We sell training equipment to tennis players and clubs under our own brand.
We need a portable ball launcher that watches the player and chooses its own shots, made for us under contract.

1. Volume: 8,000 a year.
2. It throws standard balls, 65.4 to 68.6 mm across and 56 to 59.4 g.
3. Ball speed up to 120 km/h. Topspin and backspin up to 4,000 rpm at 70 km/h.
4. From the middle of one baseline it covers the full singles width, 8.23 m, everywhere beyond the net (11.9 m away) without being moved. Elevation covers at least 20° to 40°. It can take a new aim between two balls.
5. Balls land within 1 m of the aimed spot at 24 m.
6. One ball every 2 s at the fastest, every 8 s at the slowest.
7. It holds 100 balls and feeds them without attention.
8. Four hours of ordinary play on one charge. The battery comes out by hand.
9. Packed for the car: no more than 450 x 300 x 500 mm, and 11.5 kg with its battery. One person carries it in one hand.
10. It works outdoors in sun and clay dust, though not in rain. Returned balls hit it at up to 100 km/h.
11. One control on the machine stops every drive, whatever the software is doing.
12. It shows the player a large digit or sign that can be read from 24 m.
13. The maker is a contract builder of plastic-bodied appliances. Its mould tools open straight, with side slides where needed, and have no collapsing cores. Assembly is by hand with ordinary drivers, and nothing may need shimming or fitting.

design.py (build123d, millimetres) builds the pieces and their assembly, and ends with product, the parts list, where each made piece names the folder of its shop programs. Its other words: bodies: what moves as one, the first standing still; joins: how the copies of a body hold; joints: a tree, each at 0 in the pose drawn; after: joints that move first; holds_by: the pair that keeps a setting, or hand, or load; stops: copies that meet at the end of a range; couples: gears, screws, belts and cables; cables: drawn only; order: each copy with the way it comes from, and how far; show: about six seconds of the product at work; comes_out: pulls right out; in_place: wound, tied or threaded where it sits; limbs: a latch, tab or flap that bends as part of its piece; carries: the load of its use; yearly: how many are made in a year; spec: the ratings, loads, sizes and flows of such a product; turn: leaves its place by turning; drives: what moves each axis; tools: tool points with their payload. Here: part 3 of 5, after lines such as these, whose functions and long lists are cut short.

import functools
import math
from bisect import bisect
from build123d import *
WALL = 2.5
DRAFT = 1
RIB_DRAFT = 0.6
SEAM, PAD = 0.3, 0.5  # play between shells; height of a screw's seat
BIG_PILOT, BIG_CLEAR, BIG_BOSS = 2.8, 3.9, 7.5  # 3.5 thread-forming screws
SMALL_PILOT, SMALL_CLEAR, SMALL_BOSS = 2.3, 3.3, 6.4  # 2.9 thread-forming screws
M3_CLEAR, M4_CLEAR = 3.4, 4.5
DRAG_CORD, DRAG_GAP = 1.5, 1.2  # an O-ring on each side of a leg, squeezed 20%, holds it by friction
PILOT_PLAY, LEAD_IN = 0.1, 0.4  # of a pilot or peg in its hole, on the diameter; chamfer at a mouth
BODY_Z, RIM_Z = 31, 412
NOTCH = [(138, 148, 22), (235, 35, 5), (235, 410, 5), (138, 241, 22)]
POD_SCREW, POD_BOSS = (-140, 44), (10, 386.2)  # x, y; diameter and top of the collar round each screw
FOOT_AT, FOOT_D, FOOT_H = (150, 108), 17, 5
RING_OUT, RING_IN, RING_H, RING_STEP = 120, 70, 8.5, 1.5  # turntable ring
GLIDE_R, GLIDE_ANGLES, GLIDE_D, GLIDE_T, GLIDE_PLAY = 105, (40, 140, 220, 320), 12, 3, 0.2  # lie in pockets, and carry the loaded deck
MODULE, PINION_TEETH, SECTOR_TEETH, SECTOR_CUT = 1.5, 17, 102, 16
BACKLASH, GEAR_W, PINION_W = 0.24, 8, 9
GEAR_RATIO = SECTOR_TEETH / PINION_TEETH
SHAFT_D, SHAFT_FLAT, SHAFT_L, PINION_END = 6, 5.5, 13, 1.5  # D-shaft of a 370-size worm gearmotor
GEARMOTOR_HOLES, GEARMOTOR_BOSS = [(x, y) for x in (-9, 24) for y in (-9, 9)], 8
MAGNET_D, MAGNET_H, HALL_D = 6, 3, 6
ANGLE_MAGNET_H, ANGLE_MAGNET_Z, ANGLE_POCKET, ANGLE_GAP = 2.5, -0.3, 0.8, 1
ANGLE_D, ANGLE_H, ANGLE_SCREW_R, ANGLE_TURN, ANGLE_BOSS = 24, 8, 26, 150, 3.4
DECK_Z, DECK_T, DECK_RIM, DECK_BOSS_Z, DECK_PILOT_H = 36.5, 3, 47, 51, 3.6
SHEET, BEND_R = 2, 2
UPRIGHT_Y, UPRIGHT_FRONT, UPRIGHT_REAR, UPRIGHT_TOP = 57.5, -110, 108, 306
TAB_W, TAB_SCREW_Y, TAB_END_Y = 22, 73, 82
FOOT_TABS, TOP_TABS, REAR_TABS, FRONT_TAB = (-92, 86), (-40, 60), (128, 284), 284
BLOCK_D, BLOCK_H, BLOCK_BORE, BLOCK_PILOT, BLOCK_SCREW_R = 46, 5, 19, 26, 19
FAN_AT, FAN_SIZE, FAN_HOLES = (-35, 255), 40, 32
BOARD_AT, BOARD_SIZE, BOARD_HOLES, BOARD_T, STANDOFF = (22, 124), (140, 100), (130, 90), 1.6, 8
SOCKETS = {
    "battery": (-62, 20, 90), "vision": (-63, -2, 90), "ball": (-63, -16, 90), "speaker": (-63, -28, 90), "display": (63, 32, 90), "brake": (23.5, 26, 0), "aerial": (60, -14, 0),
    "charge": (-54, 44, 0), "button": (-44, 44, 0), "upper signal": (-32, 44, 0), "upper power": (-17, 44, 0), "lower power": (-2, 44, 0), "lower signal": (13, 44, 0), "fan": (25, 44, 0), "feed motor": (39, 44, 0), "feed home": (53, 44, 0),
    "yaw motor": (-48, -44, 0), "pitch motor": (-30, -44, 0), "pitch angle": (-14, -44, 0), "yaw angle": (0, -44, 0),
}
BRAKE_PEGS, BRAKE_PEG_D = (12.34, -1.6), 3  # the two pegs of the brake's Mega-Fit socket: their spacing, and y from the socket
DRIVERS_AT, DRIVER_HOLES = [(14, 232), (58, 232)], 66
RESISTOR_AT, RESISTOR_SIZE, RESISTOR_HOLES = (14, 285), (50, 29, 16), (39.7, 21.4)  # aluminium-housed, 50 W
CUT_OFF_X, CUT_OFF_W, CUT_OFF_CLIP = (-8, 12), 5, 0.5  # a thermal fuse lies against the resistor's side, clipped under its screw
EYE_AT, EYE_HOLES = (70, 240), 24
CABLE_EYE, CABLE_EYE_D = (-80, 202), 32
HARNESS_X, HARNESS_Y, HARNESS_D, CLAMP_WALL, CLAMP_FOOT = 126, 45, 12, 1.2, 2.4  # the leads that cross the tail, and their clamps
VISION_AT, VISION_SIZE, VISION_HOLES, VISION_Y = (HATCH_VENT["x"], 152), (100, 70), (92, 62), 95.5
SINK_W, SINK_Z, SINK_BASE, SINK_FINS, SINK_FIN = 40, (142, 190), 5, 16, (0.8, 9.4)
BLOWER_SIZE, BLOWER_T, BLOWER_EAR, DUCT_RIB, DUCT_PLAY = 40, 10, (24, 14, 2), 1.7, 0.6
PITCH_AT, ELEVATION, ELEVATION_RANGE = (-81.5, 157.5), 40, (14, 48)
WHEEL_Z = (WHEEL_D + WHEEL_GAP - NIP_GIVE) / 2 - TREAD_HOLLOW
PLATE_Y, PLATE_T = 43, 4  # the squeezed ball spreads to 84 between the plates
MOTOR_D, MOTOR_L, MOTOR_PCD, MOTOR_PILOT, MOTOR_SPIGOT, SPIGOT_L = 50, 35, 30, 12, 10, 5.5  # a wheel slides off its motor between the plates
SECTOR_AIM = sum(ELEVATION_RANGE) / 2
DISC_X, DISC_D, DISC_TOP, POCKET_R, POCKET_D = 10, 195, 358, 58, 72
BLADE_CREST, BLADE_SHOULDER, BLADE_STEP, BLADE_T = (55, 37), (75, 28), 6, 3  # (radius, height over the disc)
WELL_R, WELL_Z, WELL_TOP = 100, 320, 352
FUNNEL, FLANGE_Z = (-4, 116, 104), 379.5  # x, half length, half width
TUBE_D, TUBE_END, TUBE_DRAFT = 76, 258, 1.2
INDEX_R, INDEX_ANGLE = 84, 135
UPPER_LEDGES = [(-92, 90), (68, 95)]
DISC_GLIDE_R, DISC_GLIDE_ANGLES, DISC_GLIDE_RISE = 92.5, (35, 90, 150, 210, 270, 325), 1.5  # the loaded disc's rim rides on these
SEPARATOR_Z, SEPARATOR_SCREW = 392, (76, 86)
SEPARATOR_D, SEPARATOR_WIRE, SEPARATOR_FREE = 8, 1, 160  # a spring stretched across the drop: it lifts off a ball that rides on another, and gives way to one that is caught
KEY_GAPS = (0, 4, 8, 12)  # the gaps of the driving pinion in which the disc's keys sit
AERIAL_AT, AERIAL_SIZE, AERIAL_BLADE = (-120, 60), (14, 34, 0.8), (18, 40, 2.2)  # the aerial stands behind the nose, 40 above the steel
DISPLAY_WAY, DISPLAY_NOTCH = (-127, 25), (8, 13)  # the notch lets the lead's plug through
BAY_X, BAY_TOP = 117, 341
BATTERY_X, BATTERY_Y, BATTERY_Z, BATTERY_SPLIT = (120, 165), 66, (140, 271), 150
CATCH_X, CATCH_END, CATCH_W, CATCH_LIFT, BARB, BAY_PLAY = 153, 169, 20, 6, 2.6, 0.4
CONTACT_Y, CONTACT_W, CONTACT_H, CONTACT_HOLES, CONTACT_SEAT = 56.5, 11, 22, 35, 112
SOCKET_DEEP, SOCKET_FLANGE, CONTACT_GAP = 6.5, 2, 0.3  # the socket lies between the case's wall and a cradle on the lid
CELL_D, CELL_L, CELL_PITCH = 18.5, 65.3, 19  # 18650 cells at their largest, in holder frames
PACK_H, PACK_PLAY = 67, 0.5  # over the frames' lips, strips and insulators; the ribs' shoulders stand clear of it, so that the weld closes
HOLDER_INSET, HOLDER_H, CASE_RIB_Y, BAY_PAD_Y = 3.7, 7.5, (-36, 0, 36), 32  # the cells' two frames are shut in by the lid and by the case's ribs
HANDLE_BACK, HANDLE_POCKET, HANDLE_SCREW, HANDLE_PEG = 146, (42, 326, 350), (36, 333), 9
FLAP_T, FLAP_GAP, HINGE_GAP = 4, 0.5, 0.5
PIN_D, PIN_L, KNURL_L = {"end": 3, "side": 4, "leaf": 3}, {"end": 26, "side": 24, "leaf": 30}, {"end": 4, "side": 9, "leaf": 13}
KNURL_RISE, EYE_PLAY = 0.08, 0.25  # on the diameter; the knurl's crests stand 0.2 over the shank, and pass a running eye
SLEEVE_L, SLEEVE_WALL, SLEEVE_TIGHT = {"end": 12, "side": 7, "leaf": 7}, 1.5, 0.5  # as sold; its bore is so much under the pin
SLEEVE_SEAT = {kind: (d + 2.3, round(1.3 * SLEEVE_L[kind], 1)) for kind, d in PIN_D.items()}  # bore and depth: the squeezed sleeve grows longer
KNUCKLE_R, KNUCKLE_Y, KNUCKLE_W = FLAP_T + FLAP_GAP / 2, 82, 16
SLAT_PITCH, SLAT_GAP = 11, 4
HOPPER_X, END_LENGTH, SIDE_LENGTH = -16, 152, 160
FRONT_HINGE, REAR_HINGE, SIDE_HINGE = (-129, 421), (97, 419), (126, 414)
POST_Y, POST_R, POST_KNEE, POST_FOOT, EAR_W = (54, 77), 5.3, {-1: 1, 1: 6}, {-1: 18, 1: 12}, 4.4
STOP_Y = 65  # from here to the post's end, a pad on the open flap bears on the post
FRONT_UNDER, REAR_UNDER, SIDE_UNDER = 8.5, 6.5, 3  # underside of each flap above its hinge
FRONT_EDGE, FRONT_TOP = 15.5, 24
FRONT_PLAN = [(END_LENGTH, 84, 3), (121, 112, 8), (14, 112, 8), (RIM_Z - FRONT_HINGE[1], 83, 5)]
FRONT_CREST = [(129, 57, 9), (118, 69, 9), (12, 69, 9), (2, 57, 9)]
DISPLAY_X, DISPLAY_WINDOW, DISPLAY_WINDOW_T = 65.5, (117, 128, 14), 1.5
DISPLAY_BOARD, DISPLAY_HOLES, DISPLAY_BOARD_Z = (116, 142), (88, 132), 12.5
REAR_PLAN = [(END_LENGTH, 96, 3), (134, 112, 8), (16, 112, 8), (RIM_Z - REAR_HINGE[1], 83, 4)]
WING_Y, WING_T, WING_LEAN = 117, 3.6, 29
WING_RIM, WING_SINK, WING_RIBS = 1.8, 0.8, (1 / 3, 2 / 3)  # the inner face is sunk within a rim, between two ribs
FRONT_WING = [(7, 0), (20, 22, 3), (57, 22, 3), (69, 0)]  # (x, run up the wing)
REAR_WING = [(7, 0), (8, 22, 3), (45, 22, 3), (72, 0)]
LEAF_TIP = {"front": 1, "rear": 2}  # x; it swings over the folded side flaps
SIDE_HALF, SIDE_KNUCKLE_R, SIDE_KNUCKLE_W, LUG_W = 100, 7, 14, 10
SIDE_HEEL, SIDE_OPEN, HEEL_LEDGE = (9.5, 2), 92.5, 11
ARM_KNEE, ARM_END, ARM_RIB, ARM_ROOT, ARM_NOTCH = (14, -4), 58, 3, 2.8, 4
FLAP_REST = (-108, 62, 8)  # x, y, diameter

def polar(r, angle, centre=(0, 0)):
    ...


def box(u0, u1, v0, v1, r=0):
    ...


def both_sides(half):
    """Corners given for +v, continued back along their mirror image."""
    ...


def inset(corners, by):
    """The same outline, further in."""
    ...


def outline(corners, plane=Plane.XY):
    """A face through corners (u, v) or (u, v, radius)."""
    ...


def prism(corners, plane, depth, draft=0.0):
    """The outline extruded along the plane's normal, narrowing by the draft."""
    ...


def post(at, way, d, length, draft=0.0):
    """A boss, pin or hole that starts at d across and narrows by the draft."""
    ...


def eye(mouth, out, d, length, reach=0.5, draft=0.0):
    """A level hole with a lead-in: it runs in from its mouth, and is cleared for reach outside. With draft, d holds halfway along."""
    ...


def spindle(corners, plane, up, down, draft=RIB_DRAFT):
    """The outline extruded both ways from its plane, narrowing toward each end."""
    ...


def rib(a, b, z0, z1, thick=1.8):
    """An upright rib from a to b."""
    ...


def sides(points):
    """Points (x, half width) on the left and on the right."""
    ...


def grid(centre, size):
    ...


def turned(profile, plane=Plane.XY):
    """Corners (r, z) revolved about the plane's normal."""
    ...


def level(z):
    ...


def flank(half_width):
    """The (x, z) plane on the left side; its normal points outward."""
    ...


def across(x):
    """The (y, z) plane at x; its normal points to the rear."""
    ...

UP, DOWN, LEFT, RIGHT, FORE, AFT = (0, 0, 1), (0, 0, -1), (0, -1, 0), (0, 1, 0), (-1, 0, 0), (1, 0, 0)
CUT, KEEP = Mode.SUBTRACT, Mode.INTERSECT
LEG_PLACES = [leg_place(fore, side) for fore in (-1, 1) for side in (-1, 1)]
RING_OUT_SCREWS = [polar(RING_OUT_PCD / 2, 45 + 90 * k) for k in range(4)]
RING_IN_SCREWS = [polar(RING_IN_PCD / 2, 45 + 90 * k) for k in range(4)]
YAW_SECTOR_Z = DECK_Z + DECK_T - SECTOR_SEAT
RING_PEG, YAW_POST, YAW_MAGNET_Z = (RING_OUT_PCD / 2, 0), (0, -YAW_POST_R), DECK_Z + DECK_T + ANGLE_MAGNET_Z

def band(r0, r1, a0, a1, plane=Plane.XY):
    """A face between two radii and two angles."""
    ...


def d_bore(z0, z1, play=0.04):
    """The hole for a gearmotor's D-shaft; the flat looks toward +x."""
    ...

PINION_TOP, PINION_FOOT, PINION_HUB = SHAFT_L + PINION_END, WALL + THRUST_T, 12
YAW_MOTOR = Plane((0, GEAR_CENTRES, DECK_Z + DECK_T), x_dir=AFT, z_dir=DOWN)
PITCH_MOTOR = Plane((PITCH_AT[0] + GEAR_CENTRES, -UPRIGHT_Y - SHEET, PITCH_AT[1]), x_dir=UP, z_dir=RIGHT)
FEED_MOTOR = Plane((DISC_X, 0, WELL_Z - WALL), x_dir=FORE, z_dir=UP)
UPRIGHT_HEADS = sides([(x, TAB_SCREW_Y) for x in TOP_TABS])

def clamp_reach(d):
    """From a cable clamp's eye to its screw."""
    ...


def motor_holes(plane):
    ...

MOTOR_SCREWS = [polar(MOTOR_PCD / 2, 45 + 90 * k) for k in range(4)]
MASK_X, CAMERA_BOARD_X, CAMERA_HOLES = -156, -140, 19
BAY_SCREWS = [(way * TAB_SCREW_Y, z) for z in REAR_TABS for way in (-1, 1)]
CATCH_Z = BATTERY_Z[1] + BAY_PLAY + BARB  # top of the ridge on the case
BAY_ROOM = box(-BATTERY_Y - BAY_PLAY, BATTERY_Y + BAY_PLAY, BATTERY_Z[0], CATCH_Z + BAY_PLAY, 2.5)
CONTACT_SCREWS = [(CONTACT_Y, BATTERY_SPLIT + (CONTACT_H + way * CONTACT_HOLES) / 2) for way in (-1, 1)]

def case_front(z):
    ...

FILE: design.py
def make_battery_bay():
    face, (y, z), (side, floor, _), ceiling = BAY_X + WALL, HANDLE_SCREW, BAY_ROOM[1], BAY_ROOM[2][1]
    wall, socket, half = WALL + 0.2, 20, CATCH_W / 2

    def stay(a, b, deep):
        run = Vector(0, *b) - Vector(0, *a)
        return prism(box(0, run.length, -1.1, 1.1), Plane((face, *a), x_dir=run, z_dir=AFT), deep, RIB_DRAFT)

    with BuildPart() as bay:
        add(prism(inset(BAY_ROOM, -wall), across(face), 28, RIB_DRAFT))
        add([stay((way * (side - 1), ceiling - 1), (way * y, z), socket - 1) for way in (-1, 1)] + [stay((-y, z), (y, z), 14)])  # lead the handle's load into the walls
        add(prism(BAY_ROOM, across(face), 30, -RIB_DRAFT), mode=CUT)
        add(prism(inset(NOTCH, -WALL - 2.5), flank(80), -160), mode=CUT)
        add(prism([(v, u, r) for u, v, r in both_sides([(REAR_TABS[0] - 9, TAB_END_Y, 8), (REAR_TABS[1] + 9, TAB_END_Y, 8), (BAY_TOP, y + 10, 8)])], across(BAY_X), WALL))
        add(prism(box(-40, 40, floor - wall, floor), across(face), CATCH_X - face, RIB_DRAFT))  # the battery's weight lies over this shelf
        add([post((BAY_X, *at), FORE, BIG_BOSS + 0.3, BAY_X - UPRIGHT_REAR, RIB_DRAFT) for at in BAY_SCREWS] + [post((BAY_X, *at), FORE, SMALL_BOSS, BAY_X - CONTACT_SEAT, RIB_DRAFT) for at in CONTACT_SCREWS])
        add([post((face, way * y, z), AFT, HANDLE_PEG + 5, socket, RIB_DRAFT) for way in (-1, 1)])
        add([post((face, way * y, z), AFT, HANDLE_PEG - 0.1, socket, -RIB_DRAFT) for way in (-1, 1)], mode=CUT)
        add([prism(box(way * (half + 1) - 1, way * (half + 1) + 1, ceiling - 1, ceiling + 5), across(face), 32, -RIB_DRAFT) for way in (-1, 1)], mode=CUT)  # frees the catch
        add(prism(box(0.6 - half, half - 0.6, ceiling + 0.1, ceiling + wall - 0.1), across(face + 20), CATCH_END - face - 20, RIB_DRAFT))  # lift it to free the battery
        add(prism([(CATCH_X, ceiling + 1), (CATCH_X, CATCH_Z - BARB), (CATCH_X + 1.5, CATCH_Z - BARB), (CATCH_X + 9, ceiling + 1)], flank(7), -14))
        add([prism(box(way * 40 - 1, way * 40 + 1, BATTERY_Z[1] + BAY_PLAY, ceiling + 1), across(face), 24, RIB_DRAFT) for way in (-1, 1)])  # hold the battery down
        for low in (BATTERY_SPLIT + 2, BATTERY_Z[1] - 22):  # the battery goes home on these pads, not on its contacts
            add([prism([(face, low), (case_front(low), low), (case_front(low + 14), low + 14), (face, low + 14)], flank(way * BAY_PAD_Y + 4), -8) for way in (-1, 1)])
        add(prism(box(-8, 8, CATCH_Z - BARB - 2, ceiling), across(BAY_X), WALL), mode=CUT)  # the core reaches the barb through here
        add([post((UPRIGHT_REAR, *at), AFT, BIG_PILOT, 12, RIB_DRAFT) for at in BAY_SCREWS] + [post((BAY_X, way * y, z), AFT, BIG_CLEAR, WALL) for way in (-1, 1)], mode=CUT)
        add([prism(inset(CONTACT, -0.1), across(BAY_X), WALL), *(post((CONTACT_SEAT, *at), AFT, SMALL_PILOT, face - CONTACT_SEAT, RIB_DRAFT) for at in CONTACT_SCREWS)], mode=CUT)
    return bay.part


CONTACT = box(CONTACT_Y - CONTACT_W / 2, CONTACT_Y + CONTACT_W / 2, BATTERY_SPLIT + 0.1, BATTERY_SPLIT + CONTACT_H)
BATTERY_PLAN = [(BATTERY_X[0], -BATTERY_Y, 4), (BATTERY_X[1], -BATTERY_Y, 14), (BATTERY_X[1], BATTERY_Y, 14), (BATTERY_X[0], BATTERY_Y, 4)]
CASE_WALL = 2.2
CELLS_Z, SOCKET_BACK = BATTERY_Z[0] + CASE_WALL, BATTERY_X[0] + SOCKET_DEEP


def make_battery_case():
    high, ridge, middle = BATTERY_Z[1] - BATTERY_SPLIT, CATCH_X - BAY_PLAY, sum(BATTERY_X) / 2
    shoulder, roof, side = CELLS_Z + PACK_H + PACK_PLAY, BATTERY_Z[1] - CASE_WALL + 0.5, HOLDER_INSET - 0.1
    foot = shoulder - HOLDER_H - 4
    section = [(case_front(foot) - BATTERY_X[0] + 1.7, foot), (side - 0.1, foot + 4), (side, shoulder), (side + 3, shoulder), (side + 4, roof), (case_front(roof) - BATTERY_X[0] + 1.7, roof)]
    stay = prism(section, flank(2), -4) & prism(box(0, 12, -0.45, 0.45), level(foot), roof - foot, -0.5)
    walls = [*((x, y, turn) for x, turn in zip(BATTERY_X, (0, 180)) for y in CASE_RIB_Y), (middle, -BATTERY_Y, 90), (middle, BATTERY_Y, -90)]
    with BuildPart() as case:
        add(prism(BATTERY_PLAN, level(BATTERY_SPLIT), high, RIB_DRAFT))
        fillet(case.edges().group_by(Axis.Z)[-1], 2.5)
        add(prism(inset(BATTERY_PLAN, CASE_WALL), level(BATTERY_SPLIT), high - CASE_WALL, RIB_DRAFT), mode=CUT)
        with Locations([Pos(x, y) * Rot(0, 0, turn) for x, y, turn in walls]):
            add(stay)
        add(prism([(ridge - 7, BATTERY_Z[1]), (ridge, BATTERY_Z[1]), (ridge - 0.03, CATCH_Z), (ridge - 1.2, CATCH_Z)], flank(9), -18))
        add(prism(inset(CONTACT, -0.1), across(BATTERY_X[0] - 1), 5), mode=CUT)
    return case.part


def make_battery_lid():
    deep, lip = BATTERY_SPLIT - BATTERY_Z[0], inset(BATTERY_PLAN, CASE_WALL + 0.15)
    back, top = SOCKET_BACK - 0.05, BATTERY_SPLIT + CONTACT_H - 2
    with BuildPart() as lid:
        add(prism(BATTERY_PLAN, level(BATTERY_SPLIT), -deep, DRAFT))
        fillet(lid.edges().group_by(Axis.Z)[0], 2.5)
        add(prism(lip, level(BATTERY_SPLIT), 2, 3))
        add(prism(inset(lip, 1.1), level(BATTERY_SPLIT + 2), CASE_WALL - deep - 2, RIB_DRAFT), mode=CUT)
        add(prism(inset(CONTACT, -0.1), across(BATTERY_X[0] - 1), 6), mode=CUT)
        add(prism(box(back, back + 2.2, CONTACT_Y - 3.5, BATTERY_Y - CASE_WALL - 0.4), level(CELLS_Z), top - CELLS_Z, RIB_DRAFT))
        add(prism([(back + 1, CELLS_Z), (back + 10, CELLS_Z), (back + 3, top - 1), (back + 1, top - 1)], flank(-CONTACT_Y + 3), -6) & rib((back, CONTACT_Y), (back + 12, CONTACT_Y), CELLS_Z, top, 2))
    return lid.part


# ================================================================ feeder
DROP = (DISC_X + POCKET_R, 0)
INDEX_AT = polar(INDEX_R, INDEX_ANGLE, (DISC_X, 0))
DISC_GLIDES, DISC_GLIDE_Z = [polar(DISC_GLIDE_R, a, (DISC_X, 0)) for a in DISC_GLIDE_ANGLES], WELL_Z + DISC_GLIDE_RISE - GLIDE_T


def funnel(depth=0.0):
    """The well for the disc and the slope above it, grown by depth."""
    x, a, b = FUNNEL
    rings = [(DISC_X, WELL_R - 0.6, WELL_R - 0.6, WELL_Z - depth), (DISC_X, WELL_R, WELL_R, WELL_TOP - depth * 0.3), (x, a + depth * 0.3, b, FLANGE_Z)]
    ring = lambda x, a, b, z: Wire([Edge.make_spline([(x + (a + depth) * math.cos(k * math.pi / 12), (b + depth) * math.sin(k * math.pi / 12), z) for k in range(24)], periodic=True, parameters=list(range(25)))])
    return Solid.make_loft([ring(*r) for r in rings], ruled=True)


def make_hopper_floor():
    under, (px, py), (rx, ry, rd) = FLANGE_Z - WALL, POD_SCREW, FLAP_REST
    (nx, ny), (deep, wide), (ax, ay), (blade, drop, thick) = DISPLAY_WAY, DISPLAY_NOTCH, AERIAL_AT, AERIAL_BLADE
    flange = both_sides([(128, 26, 8), (113, 62, 30), (78, 102, 30), (-16, 114, 120), (-94, 101, 20), (-122, 72, 14), (-128, py + 5, 3), (px - 3.4, py + 3.4, 3.3), (px - 3.4, py - 3.4, 3.3), (-132, py - 5, 2)])
    rest = SIDE_HINGE[1] + SIDE_UNDER / math.cos(math.radians(RIGHT_TILT)) - (SIDE_HINGE[0] - ry + rd / 2) * math.tan(math.radians(RIGHT_TILT))
    with BuildPart() as floor:
        add(funnel(WALL))
        add(prism(flange, level(FLANGE_Z), -WALL))
        add(post((*DROP, WELL_Z - WALL), DOWN, TUBE_D + 2 * 2.2, WELL_Z - WALL - TUBE_END, TUBE_DRAFT))
        add([post((*at, WELL_Z - WALL), DOWN, 14, WELL_Z - WALL - UPRIGHT_TOP, DRAFT) for at in UPRIGHT_HEADS])
        add([post((*at, under), DOWN, BIG_BOSS, 10, RIB_DRAFT) for at in sides(UPPER_LEDGES)] + [post((*at, under), DOWN, SMALL_BOSS - 0.2, 6.5, RIB_DRAFT) for at in sides([POD_SCREW])])
        add([post((*at, WELL_Z - WALL + 0.5), DOWN, GLIDE_D + 5, WELL_Z - DISC_GLIDE_Z + 0.5, 10) for at in DISC_GLIDES])
        add(rib((ax, ay - blade / 2), (ax, ay + blade / 2), under, under - drop, thick))  # carries the aerial
        add(funnel(), mode=CUT)
        add([post((*at, DISC_GLIDE_Z), UP, GLIDE_D + 0.2, GLIDE_T, -RIB_DRAFT) for at in DISC_GLIDES], mode=CUT)
        add([post((*at, FLANGE_Z), UP, SMALL_BOSS + 0.3, SEPARATOR_Z - FLANGE_Z, RIB_DRAFT) for at in sides([SEPARATOR_SCREW])])
        add([post((*at, FLANGE_Z), UP, BIG_BOSS, PAD) for at in sides(UPPER_LEDGES)])
        add(post((rx, ry, rest), DOWN, rd, rest - FLANGE_Z, -RIB_DRAFT))  # the right flap folds onto this
        add(post((rx, ry, under), UP, rd - 2.6, rest - under - 2, RIB_DRAFT), mode=CUT)
        add(post((*DROP, WELL_Z), DOWN, TUBE_D, WELL_Z - TUBE_END, TUBE_DRAFT), mode=CUT)
        add([post((*at, WELL_Z), DOWN, 9.5, WELL_Z - UPRIGHT_TOP - WALL, DRAFT) for at in UPRIGHT_HEADS] + [post((*at, UPRIGHT_TOP), UP, M4_CLEAR, WALL) for at in UPRIGHT_HEADS], mode=CUT)
        add([post((*at, FLANGE_Z + PAD), DOWN, BIG_PILOT, 13.5, RIB_DRAFT) for at in sides(UPPER_LEDGES)] + [post((*at, FLANGE_Z), DOWN, SMALL_PILOT, 10, RIB_DRAFT) for at in sides([POD_SCREW])], mode=CUT)
        add([post((*at, SEPARATOR_Z), DOWN, SMALL_PILOT, SEPARATOR_Z - FLANGE_Z, RIB_DRAFT) for at in sides([SEPARATOR_SCREW])], mode=CUT)
        add(prism(box(nx - deep, nx + deep / 2, ny - wide / 2, ny + wide / 2, 2), level(FLANGE_Z), -WALL), mode=CUT)
        with BuildSketch(level(WELL_Z)):
            with Locations((DISC_X, 0)):
                Circle((GEARMOTOR_BOSS + PILOT_PLAY) / 2)
            with Locations([(p.X, p.Y) for p in motor_holes(FEED_MOTOR)]):
                Circle(M3_CLEAR / 2)
            with Locations(INDEX_AT):
                Circle(HALL_D / 2 + 0.05)
        extrude(amount=-WALL, mode=CUT)
    return floor.part


DISC_FACE = DISC_TOP - WELL_Z + WALL  # heights of the disc are measured from the gearmotor's face
DISC_SKIRT, DISC_RIM = WALL + 4, WALL + DISC_GLIDE_RISE + GLIDE_PLAY


def make_feed_disc():
    """It sits on a steel pinion, which takes the shaft's flat and drives it by four keys."""
    under, pitch_r = DISC_FACE - WALL, MODULE * PINION_TEETH / 2
    r, lean = DISC_D / 2, (under - DISC_RIM) * math.tan(math.radians(RIB_DRAFT))
    key = both_sides([(23, 1.5), (pitch_r + 1.1, 1.5), (pitch_r - 1.1, 0.7)])
    crest, shoulder = [(at, DISC_FACE + height) for at, height in (BLADE_CREST, BLADE_SHOULDER)]
    blade = [(0, under), (r, under), (r - 6, DISC_FACE + 2), (*shoulder, 4), (crest[0] + BLADE_STEP, shoulder[1], 3), (*crest, 4), (0, crest[1])]
    with BuildPart() as disc:
        add(turned([(0, under), (r - 2.6, under), (r - 2.6 + lean, DISC_RIM), (r - lean, DISC_RIM), (r, under), (r, DISC_FACE, 1.5), (0, DISC_FACE)]))
        add([post((0, 0, under), DOWN, 13.4, under - PINION_TOP, RIB_DRAFT), post((0, 0, DISC_FACE), UP, 14, 18, 2)])
        with Locations([Rot(0, 0, (k + 0.5) * 360 / PINION_TEETH) for k in KEY_GAPS]):
            add([prism(box(5, 23, -1.5, 1.5), level(PINION_TOP), under - PINION_TOP, -RIB_DRAFT), prism(key, level(PINION_TOP), 0.5 - GEAR_W, RIB_DRAFT)])
        with PolarLocations(0, 4):  # fills the crevices between a pocket and the rim
            add(Solid.make_loft([band(r - 6.5, r - 1.5, -a, a, level(z)).outer_wire() for a, z in ((12.3, under), (12, DISC_SKIRT))], ruled=True))
        with PolarLocations(POCKET_R, 4):
            add(post((0, 0, under), DOWN, POCKET_D + 5.4, under - DISC_SKIRT, RIB_DRAFT))
            add(turned([(0, DISC_SKIRT), (POCKET_D / 2, DISC_SKIRT), (POCKET_D / 2 + 0.4, DISC_FACE - 1), (POCKET_D / 2 + 1.4, DISC_FACE), (0, DISC_FACE)]), mode=CUT)
        with PolarLocations(0, 2, 45):
            add(rib((5, 0), (DISC_D / 2 - 5, 0), DISC_FACE, DISC_FACE + 17, 2.4) & prism([(0, under), (DISC_D / 2, under), (DISC_D / 2, DISC_FACE + 2), (0, DISC_FACE + 17)], flank(3), -6))  # stirring ribs
        with PolarLocations(0, 2, 135):
            add(rib((5, 0), (r - 5, 0), DISC_FACE, crest[1] + 1, BLADE_T) & prism(blade, flank(3), -6))
        with PolarLocations(INDEX_R, 4, 45):
            add(post((0, 0, under), DOWN, MAGNET_D + 4.2, under - DISC_SKIRT, RIB_DRAFT))
            add([post((0, 0, DISC_SKIRT), UP, MAGNET_D + 0.1, MAGNET_H), post((0, 0, DISC_SKIRT), UP, MAGNET_D - 1, under - DISC_SKIRT, RIB_DRAFT)], mode=CUT)
        add([post((0, 0, PINION_TOP), UP, M3_CLEAR, WALL), post((0, 0, PINION_TOP + WALL), UP, 7.4, 50, -RIB_DRAFT)], mode=CUT)
    return disc.part


# ================================================================ hopper walls
def tilt_to_rest(run, rise, clear):
    """The angle at which a face, clear from its hinge, meets a point at run and rise from that hinge."""
    return math.degrees(math.atan2(rise, run) - math.asin(clear / math.hypot(run, rise)))


LEAF_PIN_Z = {name: under - FLAP_GAP / 2 for name, under in (("front", FRONT_UNDER), ("rear", REAR_UNDER), ("side", SIDE_UNDER))}
RIGHT_TILT = -tilt_to_rest(2 * SIDE_HINGE[0] - SIDE_LENGTH, LEAF_PIN_Z["side"], SIDE_UNDER + FLAP_T + KNUCKLE_R)
FRONT_TILT = tilt_to_rest(REAR_HINGE[0] - END_LENGTH - FRONT_HINGE[0], REAR_HINGE[1] + LEAF_PIN_Z["rear"] - FRONT_HINGE[1], FRONT_UNDER - FLAP_GAP - FLAP_T - KNUCKLE_R)
EAR_Y = POST_Y[1] + HINGE_GAP


def sleeved_eye(kind, mouth, out, length, reach):
    """A running eye, with the seat for its sleeve at the mouth."""
    return eye(mouth, out, PIN_D[kind] + EYE_PLAY, length) + eye(mouth, out, *SLEEVE_SEAT[kind], reach)


def root_eye(length, way, reach=0.5):
    """The eye at one side of a flap's root."""
    if length == SIDE_LENGTH:
        return sleeved_eye("side", (0, way * (SIDE_HALF - 0.1), 0), (0, way, 0), SIDE_KNUCKLE_W + 0.2, reach)
    return eye((0, way * (EAR_Y + EAR_W - 0.1), 0), (0, way, 0), PIN_D["end"], EAR_W + 0.2, reach)


def leaf_eye(length, z, way, on_flap, reach=0.5):
    """The eye in one knuckle at the far end of a flap, or of its leaf."""
    if on_flap:
        return sleeved_eye("leaf", (length, way * KNUCKLE_Y, z), (0, way, 0), KNUCKLE_W + 0.1, reach)
    return eye((length, way * (KNUCKLE_Y - KNUCKLE_W - HINGE_GAP), z), (0, way, 0), PIN_D["leaf"], KNUCKLE_W + 0.1, reach)


def leaf_hinge(length, z, on_flap):
    """Knuckles to add and reliefs to cut at the far end of a flap, or of its leaf, and all its eyes."""
    outer, inner = (KNUCKLE_Y - KNUCKLE_W, KNUCKLE_Y), (KNUCKLE_Y - 2 * KNUCKLE_W - HINGE_GAP, KNUCKLE_Y - KNUCKLE_W - HINGE_GAP)
    own, other = (outer, inner) if on_flap else (inner, (outer[0], outer[1] + 45))
    knuckles, reliefs, eyes = [], [], []
    for way in (-1, 1):
        (a, b), (c, d) = sorted(way * y for y in own), sorted(way * y for y in other)
        knuckles.append(post((length, a, z), RIGHT, 2 * KNUCKLE_R, b - a))
        reliefs.append(prism(box(length - KNUCKLE_R - 0.5, length + 6, c - HINGE_GAP, d + HINGE_GAP), level(z - 6), 6 + KNUCKLE_R + 0.5))
        reliefs += [prism(box(length - 3.3, length + 3.3, *sorted((way * KNUCKLE_Y, way * WING_Y))), level(z - 3.3), 12)] * on_flap  # the way in for pin and sleeve
        eyes += [leaf_eye(length, z, way, on_flap)] + [root_eye(length, way)] * on_flap
    return knuckles, reliefs, eyes


def slats(x0, x1, half, z):
    """The gaps between a wall's slats."""
    count = int(2 * half / SLAT_PITCH) + 1
    return [prism(box(x0, x1, y - SLAT_GAP / 2, y + SLAT_GAP / 2, 1.6), level(z + FLAP_T), -FLAP_T, 2) for y in ((k - (count - 1) / 2) * SLAT_PITCH for k in range(count))]


def ears(top):
    """The two ears by which an end flap hangs on its posts."""
    shape = [(-POST_R - 0.3, top), (-POST_R, -POST_R, POST_R - 0.1), (POST_R, -POST_R, POST_R - 0.1), (POST_R + 0.3, top)]
    mid, half = EAR_Y + EAR_W / 2, EAR_W / 2 + top * math.tan(math.radians(RIB_DRAFT))
    return [prism(shape, flank(-way * mid - EAR_W), 2 * EAR_W) & prism(box(-9, 9, way * mid - half, way * mid + half), level(top), -top - 7, RIB_DRAFT) for way in (-1, 1)]


def stop_pads(hinge, out, under, thick):
    """Fingers at an end flap's root. When it is open their pads lie on the posts, below the pins."""
    tip, face = RIM_Z - POST_KNEE[out] + 1 - hinge[1], POST_R - (STOP_Y - POST_Y[0]) * math.tan(math.radians(RIB_DRAFT))
    spans = [sorted((way * STOP_Y, way * POST_Y[1])) for way in (-1, 1)]
    return [prism(box(tip, tip + WALL, *span), level(under), face - under, DRAFT) for span in spans] + [prism(box(tip, -POST_R, *span), level(under), thick, DRAFT) for span in spans if thick]


def display_housing(depth):
    edge, crest = inset(both_sides(FRONT_PLAN), depth), inset(both_sides(FRONT_CREST), depth * 0.3)
    stages = [(edge, FRONT_UNDER - bool(depth)), (inset(edge, 0.12), FRONT_EDGE - depth * 0.8), (crest, FRONT_TOP - depth)]
    return Solid.make_loft([outline(c, level(z)).outer_wire() for c, z in stages], ruled=True)


DISPLAY_SCREWS = grid((DISPLAY_X, 0), DISPLAY_HOLES)
WINDOW_PLAN = box(DISPLAY_X - DISPLAY_WINDOW[0] / 2, DISPLAY_X + DISPLAY_WINDOW[0] / 2, -DISPLAY_WINDOW[1] / 2, DISPLAY_WINDOW[1] / 2, DISPLAY_WINDOW[2])


def make_front_flap():
    knuckles, reliefs, eyes = leaf_hinge(END_LENGTH, LEAF_PIN_Z["front"], True)
    seat, board = FRONT_TOP - DISPLAY_WINDOW_T - 0.1, DISPLAY_BOARD_Z + BOARD_T
    with BuildPart() as flap:
        add(display_housing(0))
        add(display_housing(WALL), mode=CUT)
        add(prism(inset(WINDOW_PLAN, -2.5), level(FRONT_TOP - 1), seat - 1.8 - FRONT_TOP + 1, 3))
        add([post((*at, FRONT_TOP - 1.5), DOWN, SMALL_BOSS, FRONT_TOP - 1.5 - board, RIB_DRAFT) for at in DISPLAY_SCREWS])
        add([ear - (prism(box(-9, 9, -90, 90), level(FRONT_EDGE - 2), 9) - display_housing(WALL / 2)) for ear in ears(FRONT_TOP - 3)] + knuckles + stop_pads(FRONT_HINGE, -1, FRONT_UNDER, 0))
        for way in (-1, 1):
            web = box(END_LENGTH - KNUCKLE_R, END_LENGTH - 1, *sorted((way * KNUCKLE_Y, way * (KNUCKLE_Y - KNUCKLE_W))))
            add(prism(web, level(LEAF_PIN_Z["front"]), FRONT_EDGE - LEAF_PIN_Z["front"], -RIB_DRAFT))
        add([prism(inset(WINDOW_PLAN, -0.2), level(seat), 2), prism(inset(WINDOW_PLAN, 4), level(seat), -4)], mode=CUT)
        add([post((*at, board), UP, SMALL_PILOT, 7, RIB_DRAFT) for at in DISPLAY_SCREWS], mode=CUT)
        add(reliefs + eyes, mode=CUT)
    return flap.part


def make_display_back():
    with BuildPart() as back:
        add(prism(both_sides([(END_LENGTH - 5.2, 84, 3), (120, 109, 6), (15, 109, 6), (6.5, 96, 2), (6.5, POST_Y[1] - 1, 1), (RIM_Z - FRONT_HINGE[1] + 3, POST_Y[1] - 1, 1)]), level(FRONT_UNDER), 2))
        add([post((*at, FRONT_UNDER + 2), UP, 10, DISPLAY_BOARD_Z - FRONT_UNDER - 2, 20) for at in DISPLAY_SCREWS])
        add([post((*at, FRONT_UNDER), UP, 6.2, 2.5, 3) for at in DISPLAY_SCREWS] + [post((*at, FRONT_UNDER), UP, SMALL_CLEAR, 5) for at in DISPLAY_SCREWS], mode=CUT)
        add(prism(box(-10, 1, DISPLAY_WAY[1] - 3.5, DISPLAY_WAY[1] + 3.5, 2), level(FRONT_UNDER), 2), mode=CUT)  # the display's lead
    return back.part


def make_display_window():
    with BuildPart() as window:
        with BuildSketch():
            RectangleRounded(*DISPLAY_WINDOW)
        extrude(amount=DISPLAY_WINDOW_T)
    return window.part


def bare_board(size, holes):
    with BuildPart() as board:
        with BuildSketch():
            RectangleRounded(*size, 3)
            with GridLocations(*holes, 2, 2):
                Circle(1.6, mode=CUT)
        extrude(amount=BOARD_T)
    return board.part


def make_display_board():
    return bare_board(DISPLAY_BOARD, DISPLAY_HOLES)


def make_main_board():
    x, y, _ = SOCKETS["brake"]
    with BuildPart() as board:
        add(bare_board(BOARD_SIZE, BOARD_HOLES))
        with Locations((x, y + BRAKE_PEGS[1])), GridLocations(BRAKE_PEGS[0], 1, 2, 1):
            Hole(BRAKE_PEG_D / 2)
    return board.part


def make_rear_flap():
    knuckles, reliefs, eyes = leaf_hinge(END_LENGTH, LEAF_PIN_Z["rear"], True)
    with BuildPart() as flap:
        add(prism(both_sides(REAR_PLAN), level(REAR_UNDER), FLAP_T, DRAFT))
        add(slats(8, END_LENGTH - 12, 83, REAR_UNDER), mode=CUT)
        add([s for way in (-1, 1) for s in (gap.moved(Pos(0, way * 8.5 * SLAT_PITCH)) for gap in slats(18, END_LENGTH - 22, 0, REAR_UNDER))], mode=CUT)
        add(ears(REAR_UNDER + 1) + knuckles + stop_pads(REAR_HINGE, 1, REAR_UNDER, FLAP_T))
        add(reliefs + eyes, mode=CUT)
    return flap.part


def end_leaf(name, wing):
    """The upper half of an end wall. Its wings close the corners of the open hopper."""
    z, (x0, _), (x1, _) = LEAF_PIN_Z[name] - KNUCKLE_R, wing[0], wing[-1]
    knuckles, reliefs, eyes = leaf_hinge(END_LENGTH, LEAF_PIN_Z[name], False)
    shape = both_sides([(END_LENGTH, 90, 0), (128, WING_Y - 4, 8), (x1 + 3, WING_Y - 4), (x1 - 2, WING_Y + 0.2), (x0 + 2, WING_Y + 0.2), (x0 + 1, 92, 6), (8, POST_Y[0] - 3, 2), (LEAF_TIP[name], POST_Y[0] - 8, 2)])
    up, out = polar(1, WING_LEAN)
    slope = Plane((0, WING_Y, z), x_dir=AFT, z_dir=(0, -up, out))
    with BuildPart() as fin:
        add(prism(wing, slope, WING_T, 8))
        add(prism(inset(wing, WING_RIM), slope.offset(WING_T), -WING_SINK, 64), mode=CUT)
        for k in WING_RIBS:
            foot, head = (a[0] + (b[0] - a[0]) * k for a, b in ((wing[0], wing[3]), (wing[1], wing[2])))
            add(prism([(foot - 1, 1), (foot + 1, 1), (head + 1, wing[1][1] - 1), (head - 1, wing[1][1] - 1)], slope.offset(WING_T - WING_SINK), WING_SINK, 25))
    with BuildPart() as leaf:
        add(prism(shape, level(z + FLAP_T), -FLAP_T, DRAFT))
        add(slats(18, END_LENGTH - 14, 94, z), mode=CUT)
        add([fin.part, fin.part.mirror(Plane.XZ), *knuckles])
        add(reliefs + eyes, mode=CUT)
    return leaf.part


def make_front_leaf():
    return end_leaf("front", FRONT_WING)


def make_rear_leaf():
    return end_leaf("rear", REAR_WING)


def make_side_flap():
    knuckles, reliefs, eyes = leaf_hinge(SIDE_LENGTH, LEAF_PIN_Z["side"], True)
    r, (heel, drop), top, inner = SIDE_KNUCKLE_R, SIDE_HEEL, SIDE_UNDER + FLAP_T, SIDE_HALF - SIDE_KNUCKLE_W + 0.3
    arm = [(14, top), (-3.5, top, 5), (-heel, SIDE_UNDER - 0.2), (-heel, -drop), (-6.3, -drop), (-4.5, -r + 0.3, 4), (4, -r + 0.3, 8), (*ARM_KNEE, 20), (ARM_END, SIDE_UNDER), (14, SIDE_UNDER)]
    plate = both_sides([(SIDE_LENGTH, SIDE_HALF, 3), (10, SIDE_HALF, 3), (10, SIDE_HALF - 4), (6.5, SIDE_HALF - 4), (6.5, inner), (10, inner, ARM_ROOT)])
    with BuildPart() as flap:
        add(prism(plate, level(SIDE_UNDER), FLAP_T, DRAFT))
        add(slats(20, SIDE_LENGTH - 12, 55, SIDE_UNDER), mode=CUT)
        add([gap.moved(Pos(0, way * 7 * SLAT_PITCH)) for way in (-1, 1) for gap in slats(106, SIDE_LENGTH - 12, SLAT_PITCH, SIDE_UNDER)], mode=CUT)
        for way in (-1, 1):
            y0, y1 = sorted((way * SIDE_HALF, way * (SIDE_HALF - SIDE_KNUCKLE_W)))
            add(prism(arm, flank(-y0 + 1), -SIDE_KNUCKLE_W - 2) & spindle(box(-12, ARM_END + 2, y0, y1), level(SIDE_UNDER), 5, 11))
            add(prism(box(r - 1, ARM_END + 2, y0 + ARM_RIB, y1 - ARM_RIB, 1.5), level(SIDE_UNDER), -SIDE_UNDER - r, -DRAFT), mode=CUT)
        add(knuckles)
        add(reliefs + eyes, mode=CUT)
    return flap.part


def make_side_leaf():
    z, waist = LEAF_PIN_Z["side"] - KNUCKLE_R, SIDE_HALF - SIDE_KNUCKLE_W - 1.5  # it folds in between the flap's ribs
    knuckles, reliefs, eyes = leaf_hinge(SIDE_LENGTH, LEAF_PIN_Z["side"], False)
    with BuildPart() as leaf:
        add(prism(both_sides([(SIDE_LENGTH, SIDE_HALF - 2, 0), (ARM_END + 24, SIDE_HALF - 2, 6), (ARM_END + 12, waist, 6), (39, waist, 12), (13, 56, 12)]), level(z + FLAP_T), -FLAP_T, DRAFT))
        add(slats(24, SIDE_LENGTH - 14, 55, z), mode=CUT)
        add([gap.moved(Pos(0, way * 6.5 * SLAT_PITCH)) for way in (-1, 1) for gap in slats(48, SIDE_LENGTH - 14, SLAT_PITCH / 2, z)], mode=CUT)
        add(knuckles)
        add(reliefs + eyes, mode=CUT)
    return leaf.part


# ================================================================ bought parts
def tapping_screw(d, length):
    head, high = round(1.89 * d, 1), round(0.83 * d, 1)
    with BuildPart() as screw:
        add(turned([(0, -length), (0.1 * d, -length), (d / 2, 0.8 * d - length), (d / 2, 0), (head / 2, 0), (head / 2, 0.55 * high), (0.33 * head, high), (0, high)]))
        with Locations((0, 0, high)), PolarLocations(0, 2, 0, 180):
            Box(0.5 * head, 0.12 * head, high, mode=CUT)
    return screw.part


def socket_screw(d, length, head):
    """A metric screw; head is its section (r, z) from the shank to the top."""
    top = head[-1][1]
    with BuildPart() as screw:
        add(turned([(0, -length), (0.38 * d, -length), (d / 2, 0.12 * d - length), *head, (0, top)]))
        with BuildSketch(level(top)):
            RegularPolygon(0.32 * d, 6, major_radius=False)
        extrude(amount=-0.35 * d, mode=CUT)
    return screw.part


def button_screw(d, length):
    return socket_screw(d, length, [(d / 2, 0), (0.95 * d, 0), (0.95 * d, 0.08 * d), (0.86 * d, 0.22 * d), (0.39 * d, 0.55 * d)])


def sunk_screw(d, length):
    return socket_screw(d, length, [(d / 2, -0.62 * d), (1.12 * d, 0)])


def sleeve(bore, outside, z0, z1):
    return turned(box(bore / 2, outside / 2, z0, z1))


def o_ring(bore):
    return Solid.make_torus((bore + DRAG_CORD) / 2, DRAG_CORD / 2)


def pin(d, length):
    """Chamfered at both ends."""
    return turned([(0, 0), (0.4 * d, 0), (d / 2, 0.1 * d), (d / 2, length - 0.1 * d), (0.4 * d, length), (0, length)])


def hinge_pin(kind):
    """z points outward. An end pin is knurled at its outer end, the others at their tip."""
    d, length, knurl = PIN_D[kind], PIN_L[kind], KNURL_L[kind]
    start = length - knurl if kind == "end" else 0
    return pin(d, length) + sleeve(d / 2, d + KNURL_RISE, start + 0.5, start + knurl - 0.5)


def hinge_sleeve(kind):
    """At its free size."""
    bore = PIN_D[kind] - SLEEVE_TIGHT
    return sleeve(bore, bore + 2 * SLEEVE_WALL, 0, SLEEVE_L[kind])


def separator():
    r, wire, half = SEPARATOR_D / 2, SEPARATOR_WIRE, SEPARATOR_SCREW[1]
    with BuildPart() as spring:
        add(turned([(0, half - 4), (wire, half - 4), (r, half - 10), (r, 0), (r - wire, 0), (r - wire, half - 10.3), (0, half - 5)], Plane((0, 0, wire / 2), z_dir=RIGHT)))
        add([prism(box(-wire / 2, wire / 2, half - 4.5, half - 2), Plane.XY, wire), Pos(0, half) * sleeve(SMALL_CLEAR, SMALL_CLEAR + 2 * wire, 0, wire)])
        mirror(about=Plane.XZ)
    return spring.part

def cable_clamp(d, rise, hole):
    """Its eye lies along x, rise over the seat; the screw stands toward +y."""
    r, reach = d / 2 + CLAMP_WALL, clamp_reach(d)
    with BuildPart() as clamp:
        add(prism([(-r, 0), (reach + 4, 0), (reach + 4, CLAMP_FOOT), (r, CLAMP_FOOT), (r, rise + r, r - 0.1), (-r, rise + r, r - 0.1)], across(-4), 8))
        add([post((-4, 0, rise), AFT, d + 0.1, 8), post((0, reach, 0), UP, hole, CLAMP_FOOT)], mode=CUT)
    return clamp.part


def clinch_nut():
    return turned([(2, -0.9), (2.7, -0.9), (2.7, 0), (3.95, 0), (3.95, 2), (2, 2)])


def foot():
    return turned([(0, 0), (0, -FOOT_H), (0.42 * FOOT_D, -FOOT_H), (FOOT_D / 2, 0)])


RACE = (RING_OUT + RING_IN) / 4


def ring_outer():
    with BuildPart() as ring:
        add(sleeve(2 * RACE + 0.3, RING_OUT, 0, RING_H))
        with Locations(RING_OUT_SCREWS):
            Hole(2)
        with Locations(RING_PEG):
            Hole(M4_CLEAR / 2)
    return ring.part


def ring_inner():
    with BuildPart() as ring:
        add(sleeve(RING_IN, 2 * RACE, RING_STEP, RING_STEP + RING_H))
        with Locations(RING_IN_SCREWS):
            Hole(2)
    return ring.part


def gearmotor():
    """370-size worm gearmotor: the shaft rises from the origin; motor and encoder lie toward +x."""
    with BuildPart() as case:
        add(prism(box(-15, 31, -16, 16, 3), Plane.XY, -25))
        add([post((31, 0, -12.5), AFT, 24.4, 31), post((62, 0, -12.5), AFT, 23, 11), post((0, 0, 0), UP, GEARMOTOR_BOSS, 2)])
        add([post((0, 0, 2), DOWN, SHAFT_D + 0.05, 22), *(post((*at, 0), DOWN, 3, 7) for at in GEARMOTOR_HOLES)], mode=CUT)
    return case.part


def gearmotor_shaft():
    with BuildPart() as shaft:
        add([post((0, 0, 3), DOWN, SHAFT_D, 22.9), d_bore(3, SHAFT_L, 0)])
        add(post((0, 0, SHAFT_L), DOWN, 3, 8), mode=CUT)
    return shaft.part


def launch_stator():
    """Mounting face on z = 0; the leads leave through the pilot."""
    with BuildPart() as stator:
        add(turned([(0, -PLATE_T - 8), (MOTOR_PILOT / 2, -PLATE_T - 8), (MOTOR_PILOT / 2, 0), (MOTOR_D / 2 - 2, 0), (MOTOR_D / 2 - 2, 7), (12, 7), (12, MOTOR_L - 8), (4.02, MOTOR_L - 8), (4.02, 1), (0, 1)]))
        with PolarLocations(0, 12):
            add(prism(both_sides([(20.3, 4.4), (18.5, 4.4), (18.5, 3), (11, 2.4)]), level(10), MOTOR_L - 19))
        add([post((*at, 0), UP, 4, 7) for at in MOTOR_SCREWS], mode=CUT)
    return stator.part


def launch_rotor():
    with BuildPart() as rotor:
        add(turned([(0, 1.5), (4, 1.5), (4, MOTOR_L - 7), (21, MOTOR_L - 7), (21, 8), (MOTOR_D / 2, 8), (MOTOR_D / 2, MOTOR_L - 1), (MOTOR_D / 2 - 1, MOTOR_L), (MOTOR_SPIGOT / 2 - 0.01, MOTOR_L), (MOTOR_SPIGOT / 2 - 0.01, MOTOR_L + SPIGOT_L - 0.3), (MOTOR_SPIGOT / 2 - 0.3, MOTOR_L + SPIGOT_L), (0, MOTOR_L + SPIGOT_L)]))
        add([post((*at, MOTOR_L), DOWN, 4, 7) for at in MOTOR_SCREWS], mode=CUT)
    return rotor.part


def fan():
    with BuildPart() as frame:
        with BuildSketch():
            RectangleRounded(FAN_SIZE, FAN_SIZE, 3)
            Circle(FAN_SIZE / 2 - 1.5, mode=CUT)
            with GridLocations(FAN_HOLES, FAN_HOLES, 2, 2):
                Circle(SMALL_CLEAR / 2, mode=CUT)
        extrude(amount=8.5)
        add(post((0, 0, 0), UP, 20, 8))
        with PolarLocations(0, 7):
            add(prism(box(9, 19, -1, 1), Plane.XY, 6))
    return frame.part


def speaker():
    with BuildPart() as frame:
        with BuildSketch():
            RectangleRounded(FAN_SIZE, FAN_SIZE, 3)
            with GridLocations(FAN_HOLES, FAN_HOLES, 2, 2):
                Circle(SMALL_CLEAR / 2, mode=CUT)
        extrude(amount=2.5)
        add([turned([(0, 2.5), (18, 2.5), (18, 4.5), (16, 4.5), (6, 2.8), (0, 4)]), turned([(0, 0), (16, 0), (11, -5), (11, -11), (0, -11)])])
    return frame.part


def wheel_driver():
    with BuildPart() as driver:
        add([prism(box(-8, 8, -DRIVER_HOLES / 2 - 4, DRIVER_HOLES / 2 + 4, 3), Plane.XY, 2.5), prism(box(-17, 17, -28, 28, 2), Plane.XY, 10)])
        with GridLocations(5, 1, 7, 1):
            add(prism(box(-0.7, 0.7, -20, 20), level(10), 5))
        with GridLocations(1, DRIVER_HOLES, 1, 2):
            Hole(SMALL_CLEAR / 2)
    return driver.part


def brake_resistor():
    length, width, high = RESISTOR_SIZE
    with BuildPart() as resistor:
        add(prism([(-8, 0), (8, 0), (8, high, 4), (-8, high, 4)], across(-length / 2), length))
        for way in (-1, 1):
            add(prism(box(*sorted((way * length / 2, way * (length / 2 - 10))), *sorted((0, -way * width / 2))), Plane.XY, 2.5))
            add(post((way * RESISTOR_HOLES[0] / 2, -way * RESISTOR_HOLES[1] / 2, 0), UP, SMALL_CLEAR, 2.5), mode=CUT)
    return resistor.part


def thermal_fuse():
    """In the resistor's coordinates: a ceramic body, and a clip under the screw."""
    (x0, x1), x, y = CUT_OFF_X, RESISTOR_HOLES[0] / 2, -RESISTOR_HOLES[1] / 2
    with BuildPart() as fuse:
        add([prism(box(x0, x1, -8 - CUT_OFF_W, -8), level(2.5), CUT_OFF_W), prism(box(x1 - 2, x + 4, y - 3.4, -8.1), level(2.5), CUT_OFF_CLIP)])
        with Locations((x, y)):
            Hole(SMALL_CLEAR / 2)
    return fuse.part


def vision_computer():
    """Board on z = 0, heat sink above; y points up."""
    (low, high), (fin, tall) = (z - VISION_AT[1] for z in SINK_Z), SINK_FIN
    with BuildPart() as unit:
        add(bare_board(VISION_SIZE, VISION_HOLES))
        add([prism(box(-SINK_W / 2, SINK_W / 2, low, high), level(BOARD_T), SINK_BASE), *(prism(box(-48, -38, y - 7, y + 7), level(BOARD_T), 6) for y in (-12, 12)), prism(box(38, 48, -8, 8), level(BOARD_T), 6)])
        with GridLocations((SINK_W - fin) / (SINK_FINS - 1), 1, SINK_FINS, 1):
            add(prism(box(-fin / 2, fin / 2, low, high), level(BOARD_T + SINK_BASE), tall))
    return unit.part


def blower():
    """It draws air in through z = 0 and blows it out toward +y."""
    half, (x, y, ear) = BLOWER_SIZE / 2, BLOWER_EAR
    scroll = [(-half, -half, half - 2), (half, -half, half - 2), (half, half), (-half, half)]
    with BuildPart() as case:
        add(prism(scroll, Plane.XY, BLOWER_T))
        add([prism(box(*sorted((way * (x - 12), way * (x + 3.4))), way * y - 3.4, way * y + 3.4, 3.3), Plane.XY, ear) for way in (-1, 1)])
        add([prism(inset(scroll[:2] + [(half, half + 2), (-half, half + 2)], 1), level(1), BLOWER_T - 2), post((0, 0, 0), UP, 28, 1), *(post((way * x, way * y, 0), UP, SMALL_CLEAR, ear) for way in (-1, 1))], mode=CUT)
        add(post((0, 0, 2), UP, 18, BLOWER_T - 3))
        with PolarLocations(0, 11):
            add(prism(box(8, 16, -0.4, 0.4), level(2), BLOWER_T - 4))
    return case.part


def angle_sensor():
    """Its ears lie on z = 0, and its pilot ring enters the bore round the magnet."""
    pilot, chip = (BLOCK_BORE - PILOT_PLAY) / 2, ANGLE_MAGNET_Z + ANGLE_MAGNET_H + ANGLE_GAP
    with BuildPart() as unit:
        add(prism(box(-ANGLE_SCREW_R - 4, ANGLE_SCREW_R + 4, -4, 4, 3.5), Plane.XY, 2.5))
        add([post((0, 0, 0), UP, BLOCK_PILOT + 1, 1.1), post((0, 0, 0), UP, 2 * pilot, 2.5)], mode=CUT)
        add(turned([(0, chip), (pilot - 1.5, chip), (pilot - 1.5, -0.2), (pilot - 0.3, -0.2), (pilot, 0.1), (pilot, 1.1), (ANGLE_D / 2, 1.1), (ANGLE_D / 2, ANGLE_H), (0, ANGLE_H)]))
        with GridLocations(2 * ANGLE_SCREW_R, 1, 2, 1):
            Hole(SMALL_CLEAR / 2)
    return unit.part


def aerial():
    """A printed strip on z = 0, which hangs along -y."""
    wide, long, thick = AERIAL_SIZE
    return prism(box(-wide / 2, wide / 2, -long - 4, -4, 1), Plane.XY, thick)


def camera():
    """Board camera with an M12 lens, which looks along +z."""
    reach = CAMERA_BOARD_X - MASK_X + 1.5
    with BuildPart() as unit:
        add([prism(box(-12, 12, -12, 12, 1.5), Plane.XY, -BOARD_T), prism(box(-6.5, 6.5, -6.5, 6.5), Plane.XY, 5), prism(box(-4, 4, -9, -4), level(-BOARD_T), -4)])
        add(turned([(0, 5), (6, 5), (6, reach - 5), (7, reach - 5), (7, reach), (5.5, reach), (3, reach - 1), (0, reach - 0.4)]))
        add([post((k * CAMERA_HOLES / 2, k * CAMERA_HOLES / 2, 0), DOWN, 2.4, BOARD_T) for k in (-1, 1)], mode=CUT)
    return unit.part


def hall_switch():
    """Its flange lies on z = 0; it senses at its lower end."""
    return turned([(0, -3), (HALL_D / 2, -3), (HALL_D / 2, 0), (4, 0), (4, 1.5), (HALL_D / 2, 1.5), (HALL_D / 2, 9), (0, 9)])


def ball_sensor():
    with BuildPart() as unit:
        add([prism(box(-6, 6, -EYE_HOLES / 2 - 4, EYE_HOLES / 2 + 4, 3), Plane.XY, 2.5), prism(box(-6, 6, -7.5, 7.5, 1), Plane.XY, 11), post((0, 0, 0), DOWN, 10, 3)])
        with GridLocations(1, EYE_HOLES, 1, 2):
            Hole(SMALL_CLEAR / 2)
    return unit.part


def cell_pack():
    """Twelve 18650 cells in two nested rows, between two holder frames and under their protection board."""
    middle = sum(BATTERY_X) / 2
    with BuildPart() as pack:
        add([prism(inset(BATTERY_PLAN, HOLDER_INSET), Plane((-middle, 0, z)), HOLDER_H) for z in (0, PACK_H - HOLDER_H)])
        add(prism([(-30, CONTACT_Y - 8.5), (-17, CONTACT_Y - 8.5), (-10, CONTACT_Y - 4), (-2, CONTACT_Y - 4), (-2, BATTERY_Y), (-30, BATTERY_Y)], Plane.XY, PACK_H), mode=CUT)  # for the socket and its leads
        for row in (-1, 1):
            with Locations((row * CELL_PITCH * math.cos(math.radians(30)) / 2, row * CELL_PITCH / 4, (PACK_H - CELL_L) / 2)), GridLocations(1, CELL_PITCH, 1, 6):
                add(post((0, 0, 0), UP, CELL_D, CELL_L))
        add([prism(box(-14, 14, -48, 48, 2), level(PACK_H), 2.5), prism(box(-9, 9, -30, 30), level(PACK_H + 2.5), 4)])
    return pack.part


def contact(male):
    """Half of the battery's blade connector; the two meet at x = BATTERY_X[0]."""
    face, mid, ears = BATTERY_X[0], BATTERY_SPLIT + CONTACT_H / 2, CONTACT_HOLES / 2 + 3.5
    blades = lambda play: [prism(inset(box(CONTACT_Y - 3, CONTACT_Y + 3, z - 0.4, z + 0.4), -play), across(face - 0.5), 5.5 + 25 * play) for z in (mid - 5, mid + 5)]
    with BuildPart() as half:
        if male:
            add([prism(CONTACT, across(CONTACT_SEAT), face - CONTACT_GAP - CONTACT_SEAT), prism(box(CONTACT_Y - 3.5, CONTACT_Y + 3.5, mid - ears, mid + ears, 3), across(CONTACT_SEAT), -WALL), *blades(0)])
            add([post((CONTACT_SEAT, *at), FORE, SMALL_CLEAR, WALL) for at in CONTACT_SCREWS], mode=CUT)
        else:
            add(prism(CONTACT, across(face), SOCKET_DEEP))
            add(prism(box(CONTACT[0][0] - SOCKET_FLANGE, CONTACT[1][0] - 1, BATTERY_SPLIT + 2.5, CONTACT[2][1] + SOCKET_FLANGE), across(case_front(CONTACT[2][1]) + CASE_WALL + 0.1), 1.5))
            add(blades(0.02), mode=CUT)
    return half.part


def push_button():
    return turned([(0, -13), (3, -13), (3, -9), (4, -9), (4, 0), (5.5, 0), (5.5, 0.8), (4.5, 1.5), (3, 1.5), (3, 2.5), (0, 2.7)])


def panel_nut():
    with BuildPart() as nut:
        with BuildSketch():
            RegularPolygon(6.5, 6, major_radius=False)
            Circle(4, mode=CUT)
        extrude(amount=4)
    return nut.part


def charge_socket():
    return turned([(0, -13), (3.25, -13), (3.25, -8), (4, -8), (4, 0), (5, 0), (5, 2), (2.9, 2), (2.9, -7), (1, -7), (1, 0), (0, 0)])


def grommet():
    r = CABLE_EYE_D / 2
    return turned([(r - 1.8, -1.5), (r + 2.5, -1.5), (r + 2.5, 0), (r, 0), (r, SHEET), (r + 2.5, SHEET), (r + 2.5, SHEET + 1.5), (r - 1.8, SHEET + 1.5)])


# ================================================================ places
def facing(at, way, x_dir=None):
    """A place whose z axis points the given way."""
    return Plane(at, x_dir=x_dir, z_dir=way).location


def on_side(points, y, way):
    """Places at (x, z) on the plane y."""
    return [facing((x, y, z), way, AFT) for x, z in points]


def on_level(points, z, way):
    return [facing((x, y, z), way, AFT) for x, y in points]


HERE = Location()
HEAD = Pos(PITCH_AT[0], 0, PITCH_AT[1]) * Rot(0, ELEVATION, 0)
HEAD_LEFT, HEAD_RIGHT = -PLATE_Y - PLATE_T, PLATE_Y + PLATE_T
OUTSIDE_Y = UPRIGHT_Y + SHEET
WHEELS = [HEAD * facing((0, 0, z), LEFT, AFT) for z in (-WHEEL_Z, WHEEL_Z)]
PINION_TURN = polar(1, 180 + GEAR_RATIO * (ELEVATION - SECTOR_AIM))
AIM_SHAFTS = [facing(YAW_MOTOR.origin, DOWN, LEFT), facing(PITCH_MOTOR.origin, RIGHT, (PINION_TURN[0], 0, PINION_TURN[1]))]
DISC = FEED_MOTOR.location * Rot(0, 0, 45)
SECTORS = [Pos(0, 0, YAW_SECTOR_Z) * Rot(0, 0, 90), HEAD * facing((0, HEAD_LEFT, 0), LEFT, AFT) * Rot(0, 0, SECTOR_AIM)]
BLOCKS = [facing((PITCH_AT[0], way * UPRIGHT_Y, PITCH_AT[1]), (0, -way, 0), AFT) for way in (-1, 1)]
CAPS = [HEAD * facing((0, HEAD_LEFT, z), RIGHT, AFT) for z in (-WHEEL_Z, WHEEL_Z)]
ANGLE_SENSORS = [Pos(0, 0, DECK_Z + DECK_T), on_side([PITCH_AT], OUTSIDE_Y, RIGHT)[0] * Rot(0, 0, -ANGLE_TURN)]
RESISTOR = on_side([RESISTOR_AT], OUTSIDE_Y, RIGHT)[0]
AERIAL = facing((AERIAL_AT[0] - AERIAL_BLADE[2] / 2, AERIAL_AT[1], FLANGE_Z - WALL), FORE, LEFT) * Rot(RIB_DRAFT, 0, 0)
MAIN_BOARD = facing((BOARD_AT[0], OUTSIDE_Y - SHEET + STANDOFF, BOARD_AT[1]), RIGHT, FORE)
FRONT = Pos(FRONT_HINGE[0], 0, FRONT_HINGE[1]) * Rot(0, -FRONT_TILT, 0)
REAR = Pos(REAR_HINGE[0], 0, REAR_HINGE[1]) * Rot(0, 0, 180)
SIDES = [Pos(HOPPER_X, -SIDE_HINGE[0], SIDE_HINGE[1]) * Rot(0, 0, 90), Pos(HOPPER_X, SIDE_HINGE[0], SIDE_HINGE[1]) * Rot(0, 0, -90) * Rot(0, RIGHT_TILT, 0)]
# Each hopper wall: its place, its length, the height of its leaf's pin.
WALLS = {"front": (FRONT, END_LENGTH, LEAF_PIN_Z["front"]), "rear": (REAR, END_LENGTH, LEAF_PIN_Z["rear"]), "left": (SIDES[0], SIDE_LENGTH, LEAF_PIN_Z["side"]), "right": (SIDES[1], SIDE_LENGTH, LEAF_PIN_Z["side"])}


def pin_pair(place, x, z, half, length):
    """Two pins on one line, flush with the outer faces; each one's z points outward."""
    return [place * facing((x, way * (half - length), z), (0, way, 0)) for way in (-1, 1)]


HARNESS_RISE = HARNESS_D / 2 + CLAMP_WALL + 0.3
PLACES = {
    # base
    "Leg": LEG_PLACES,
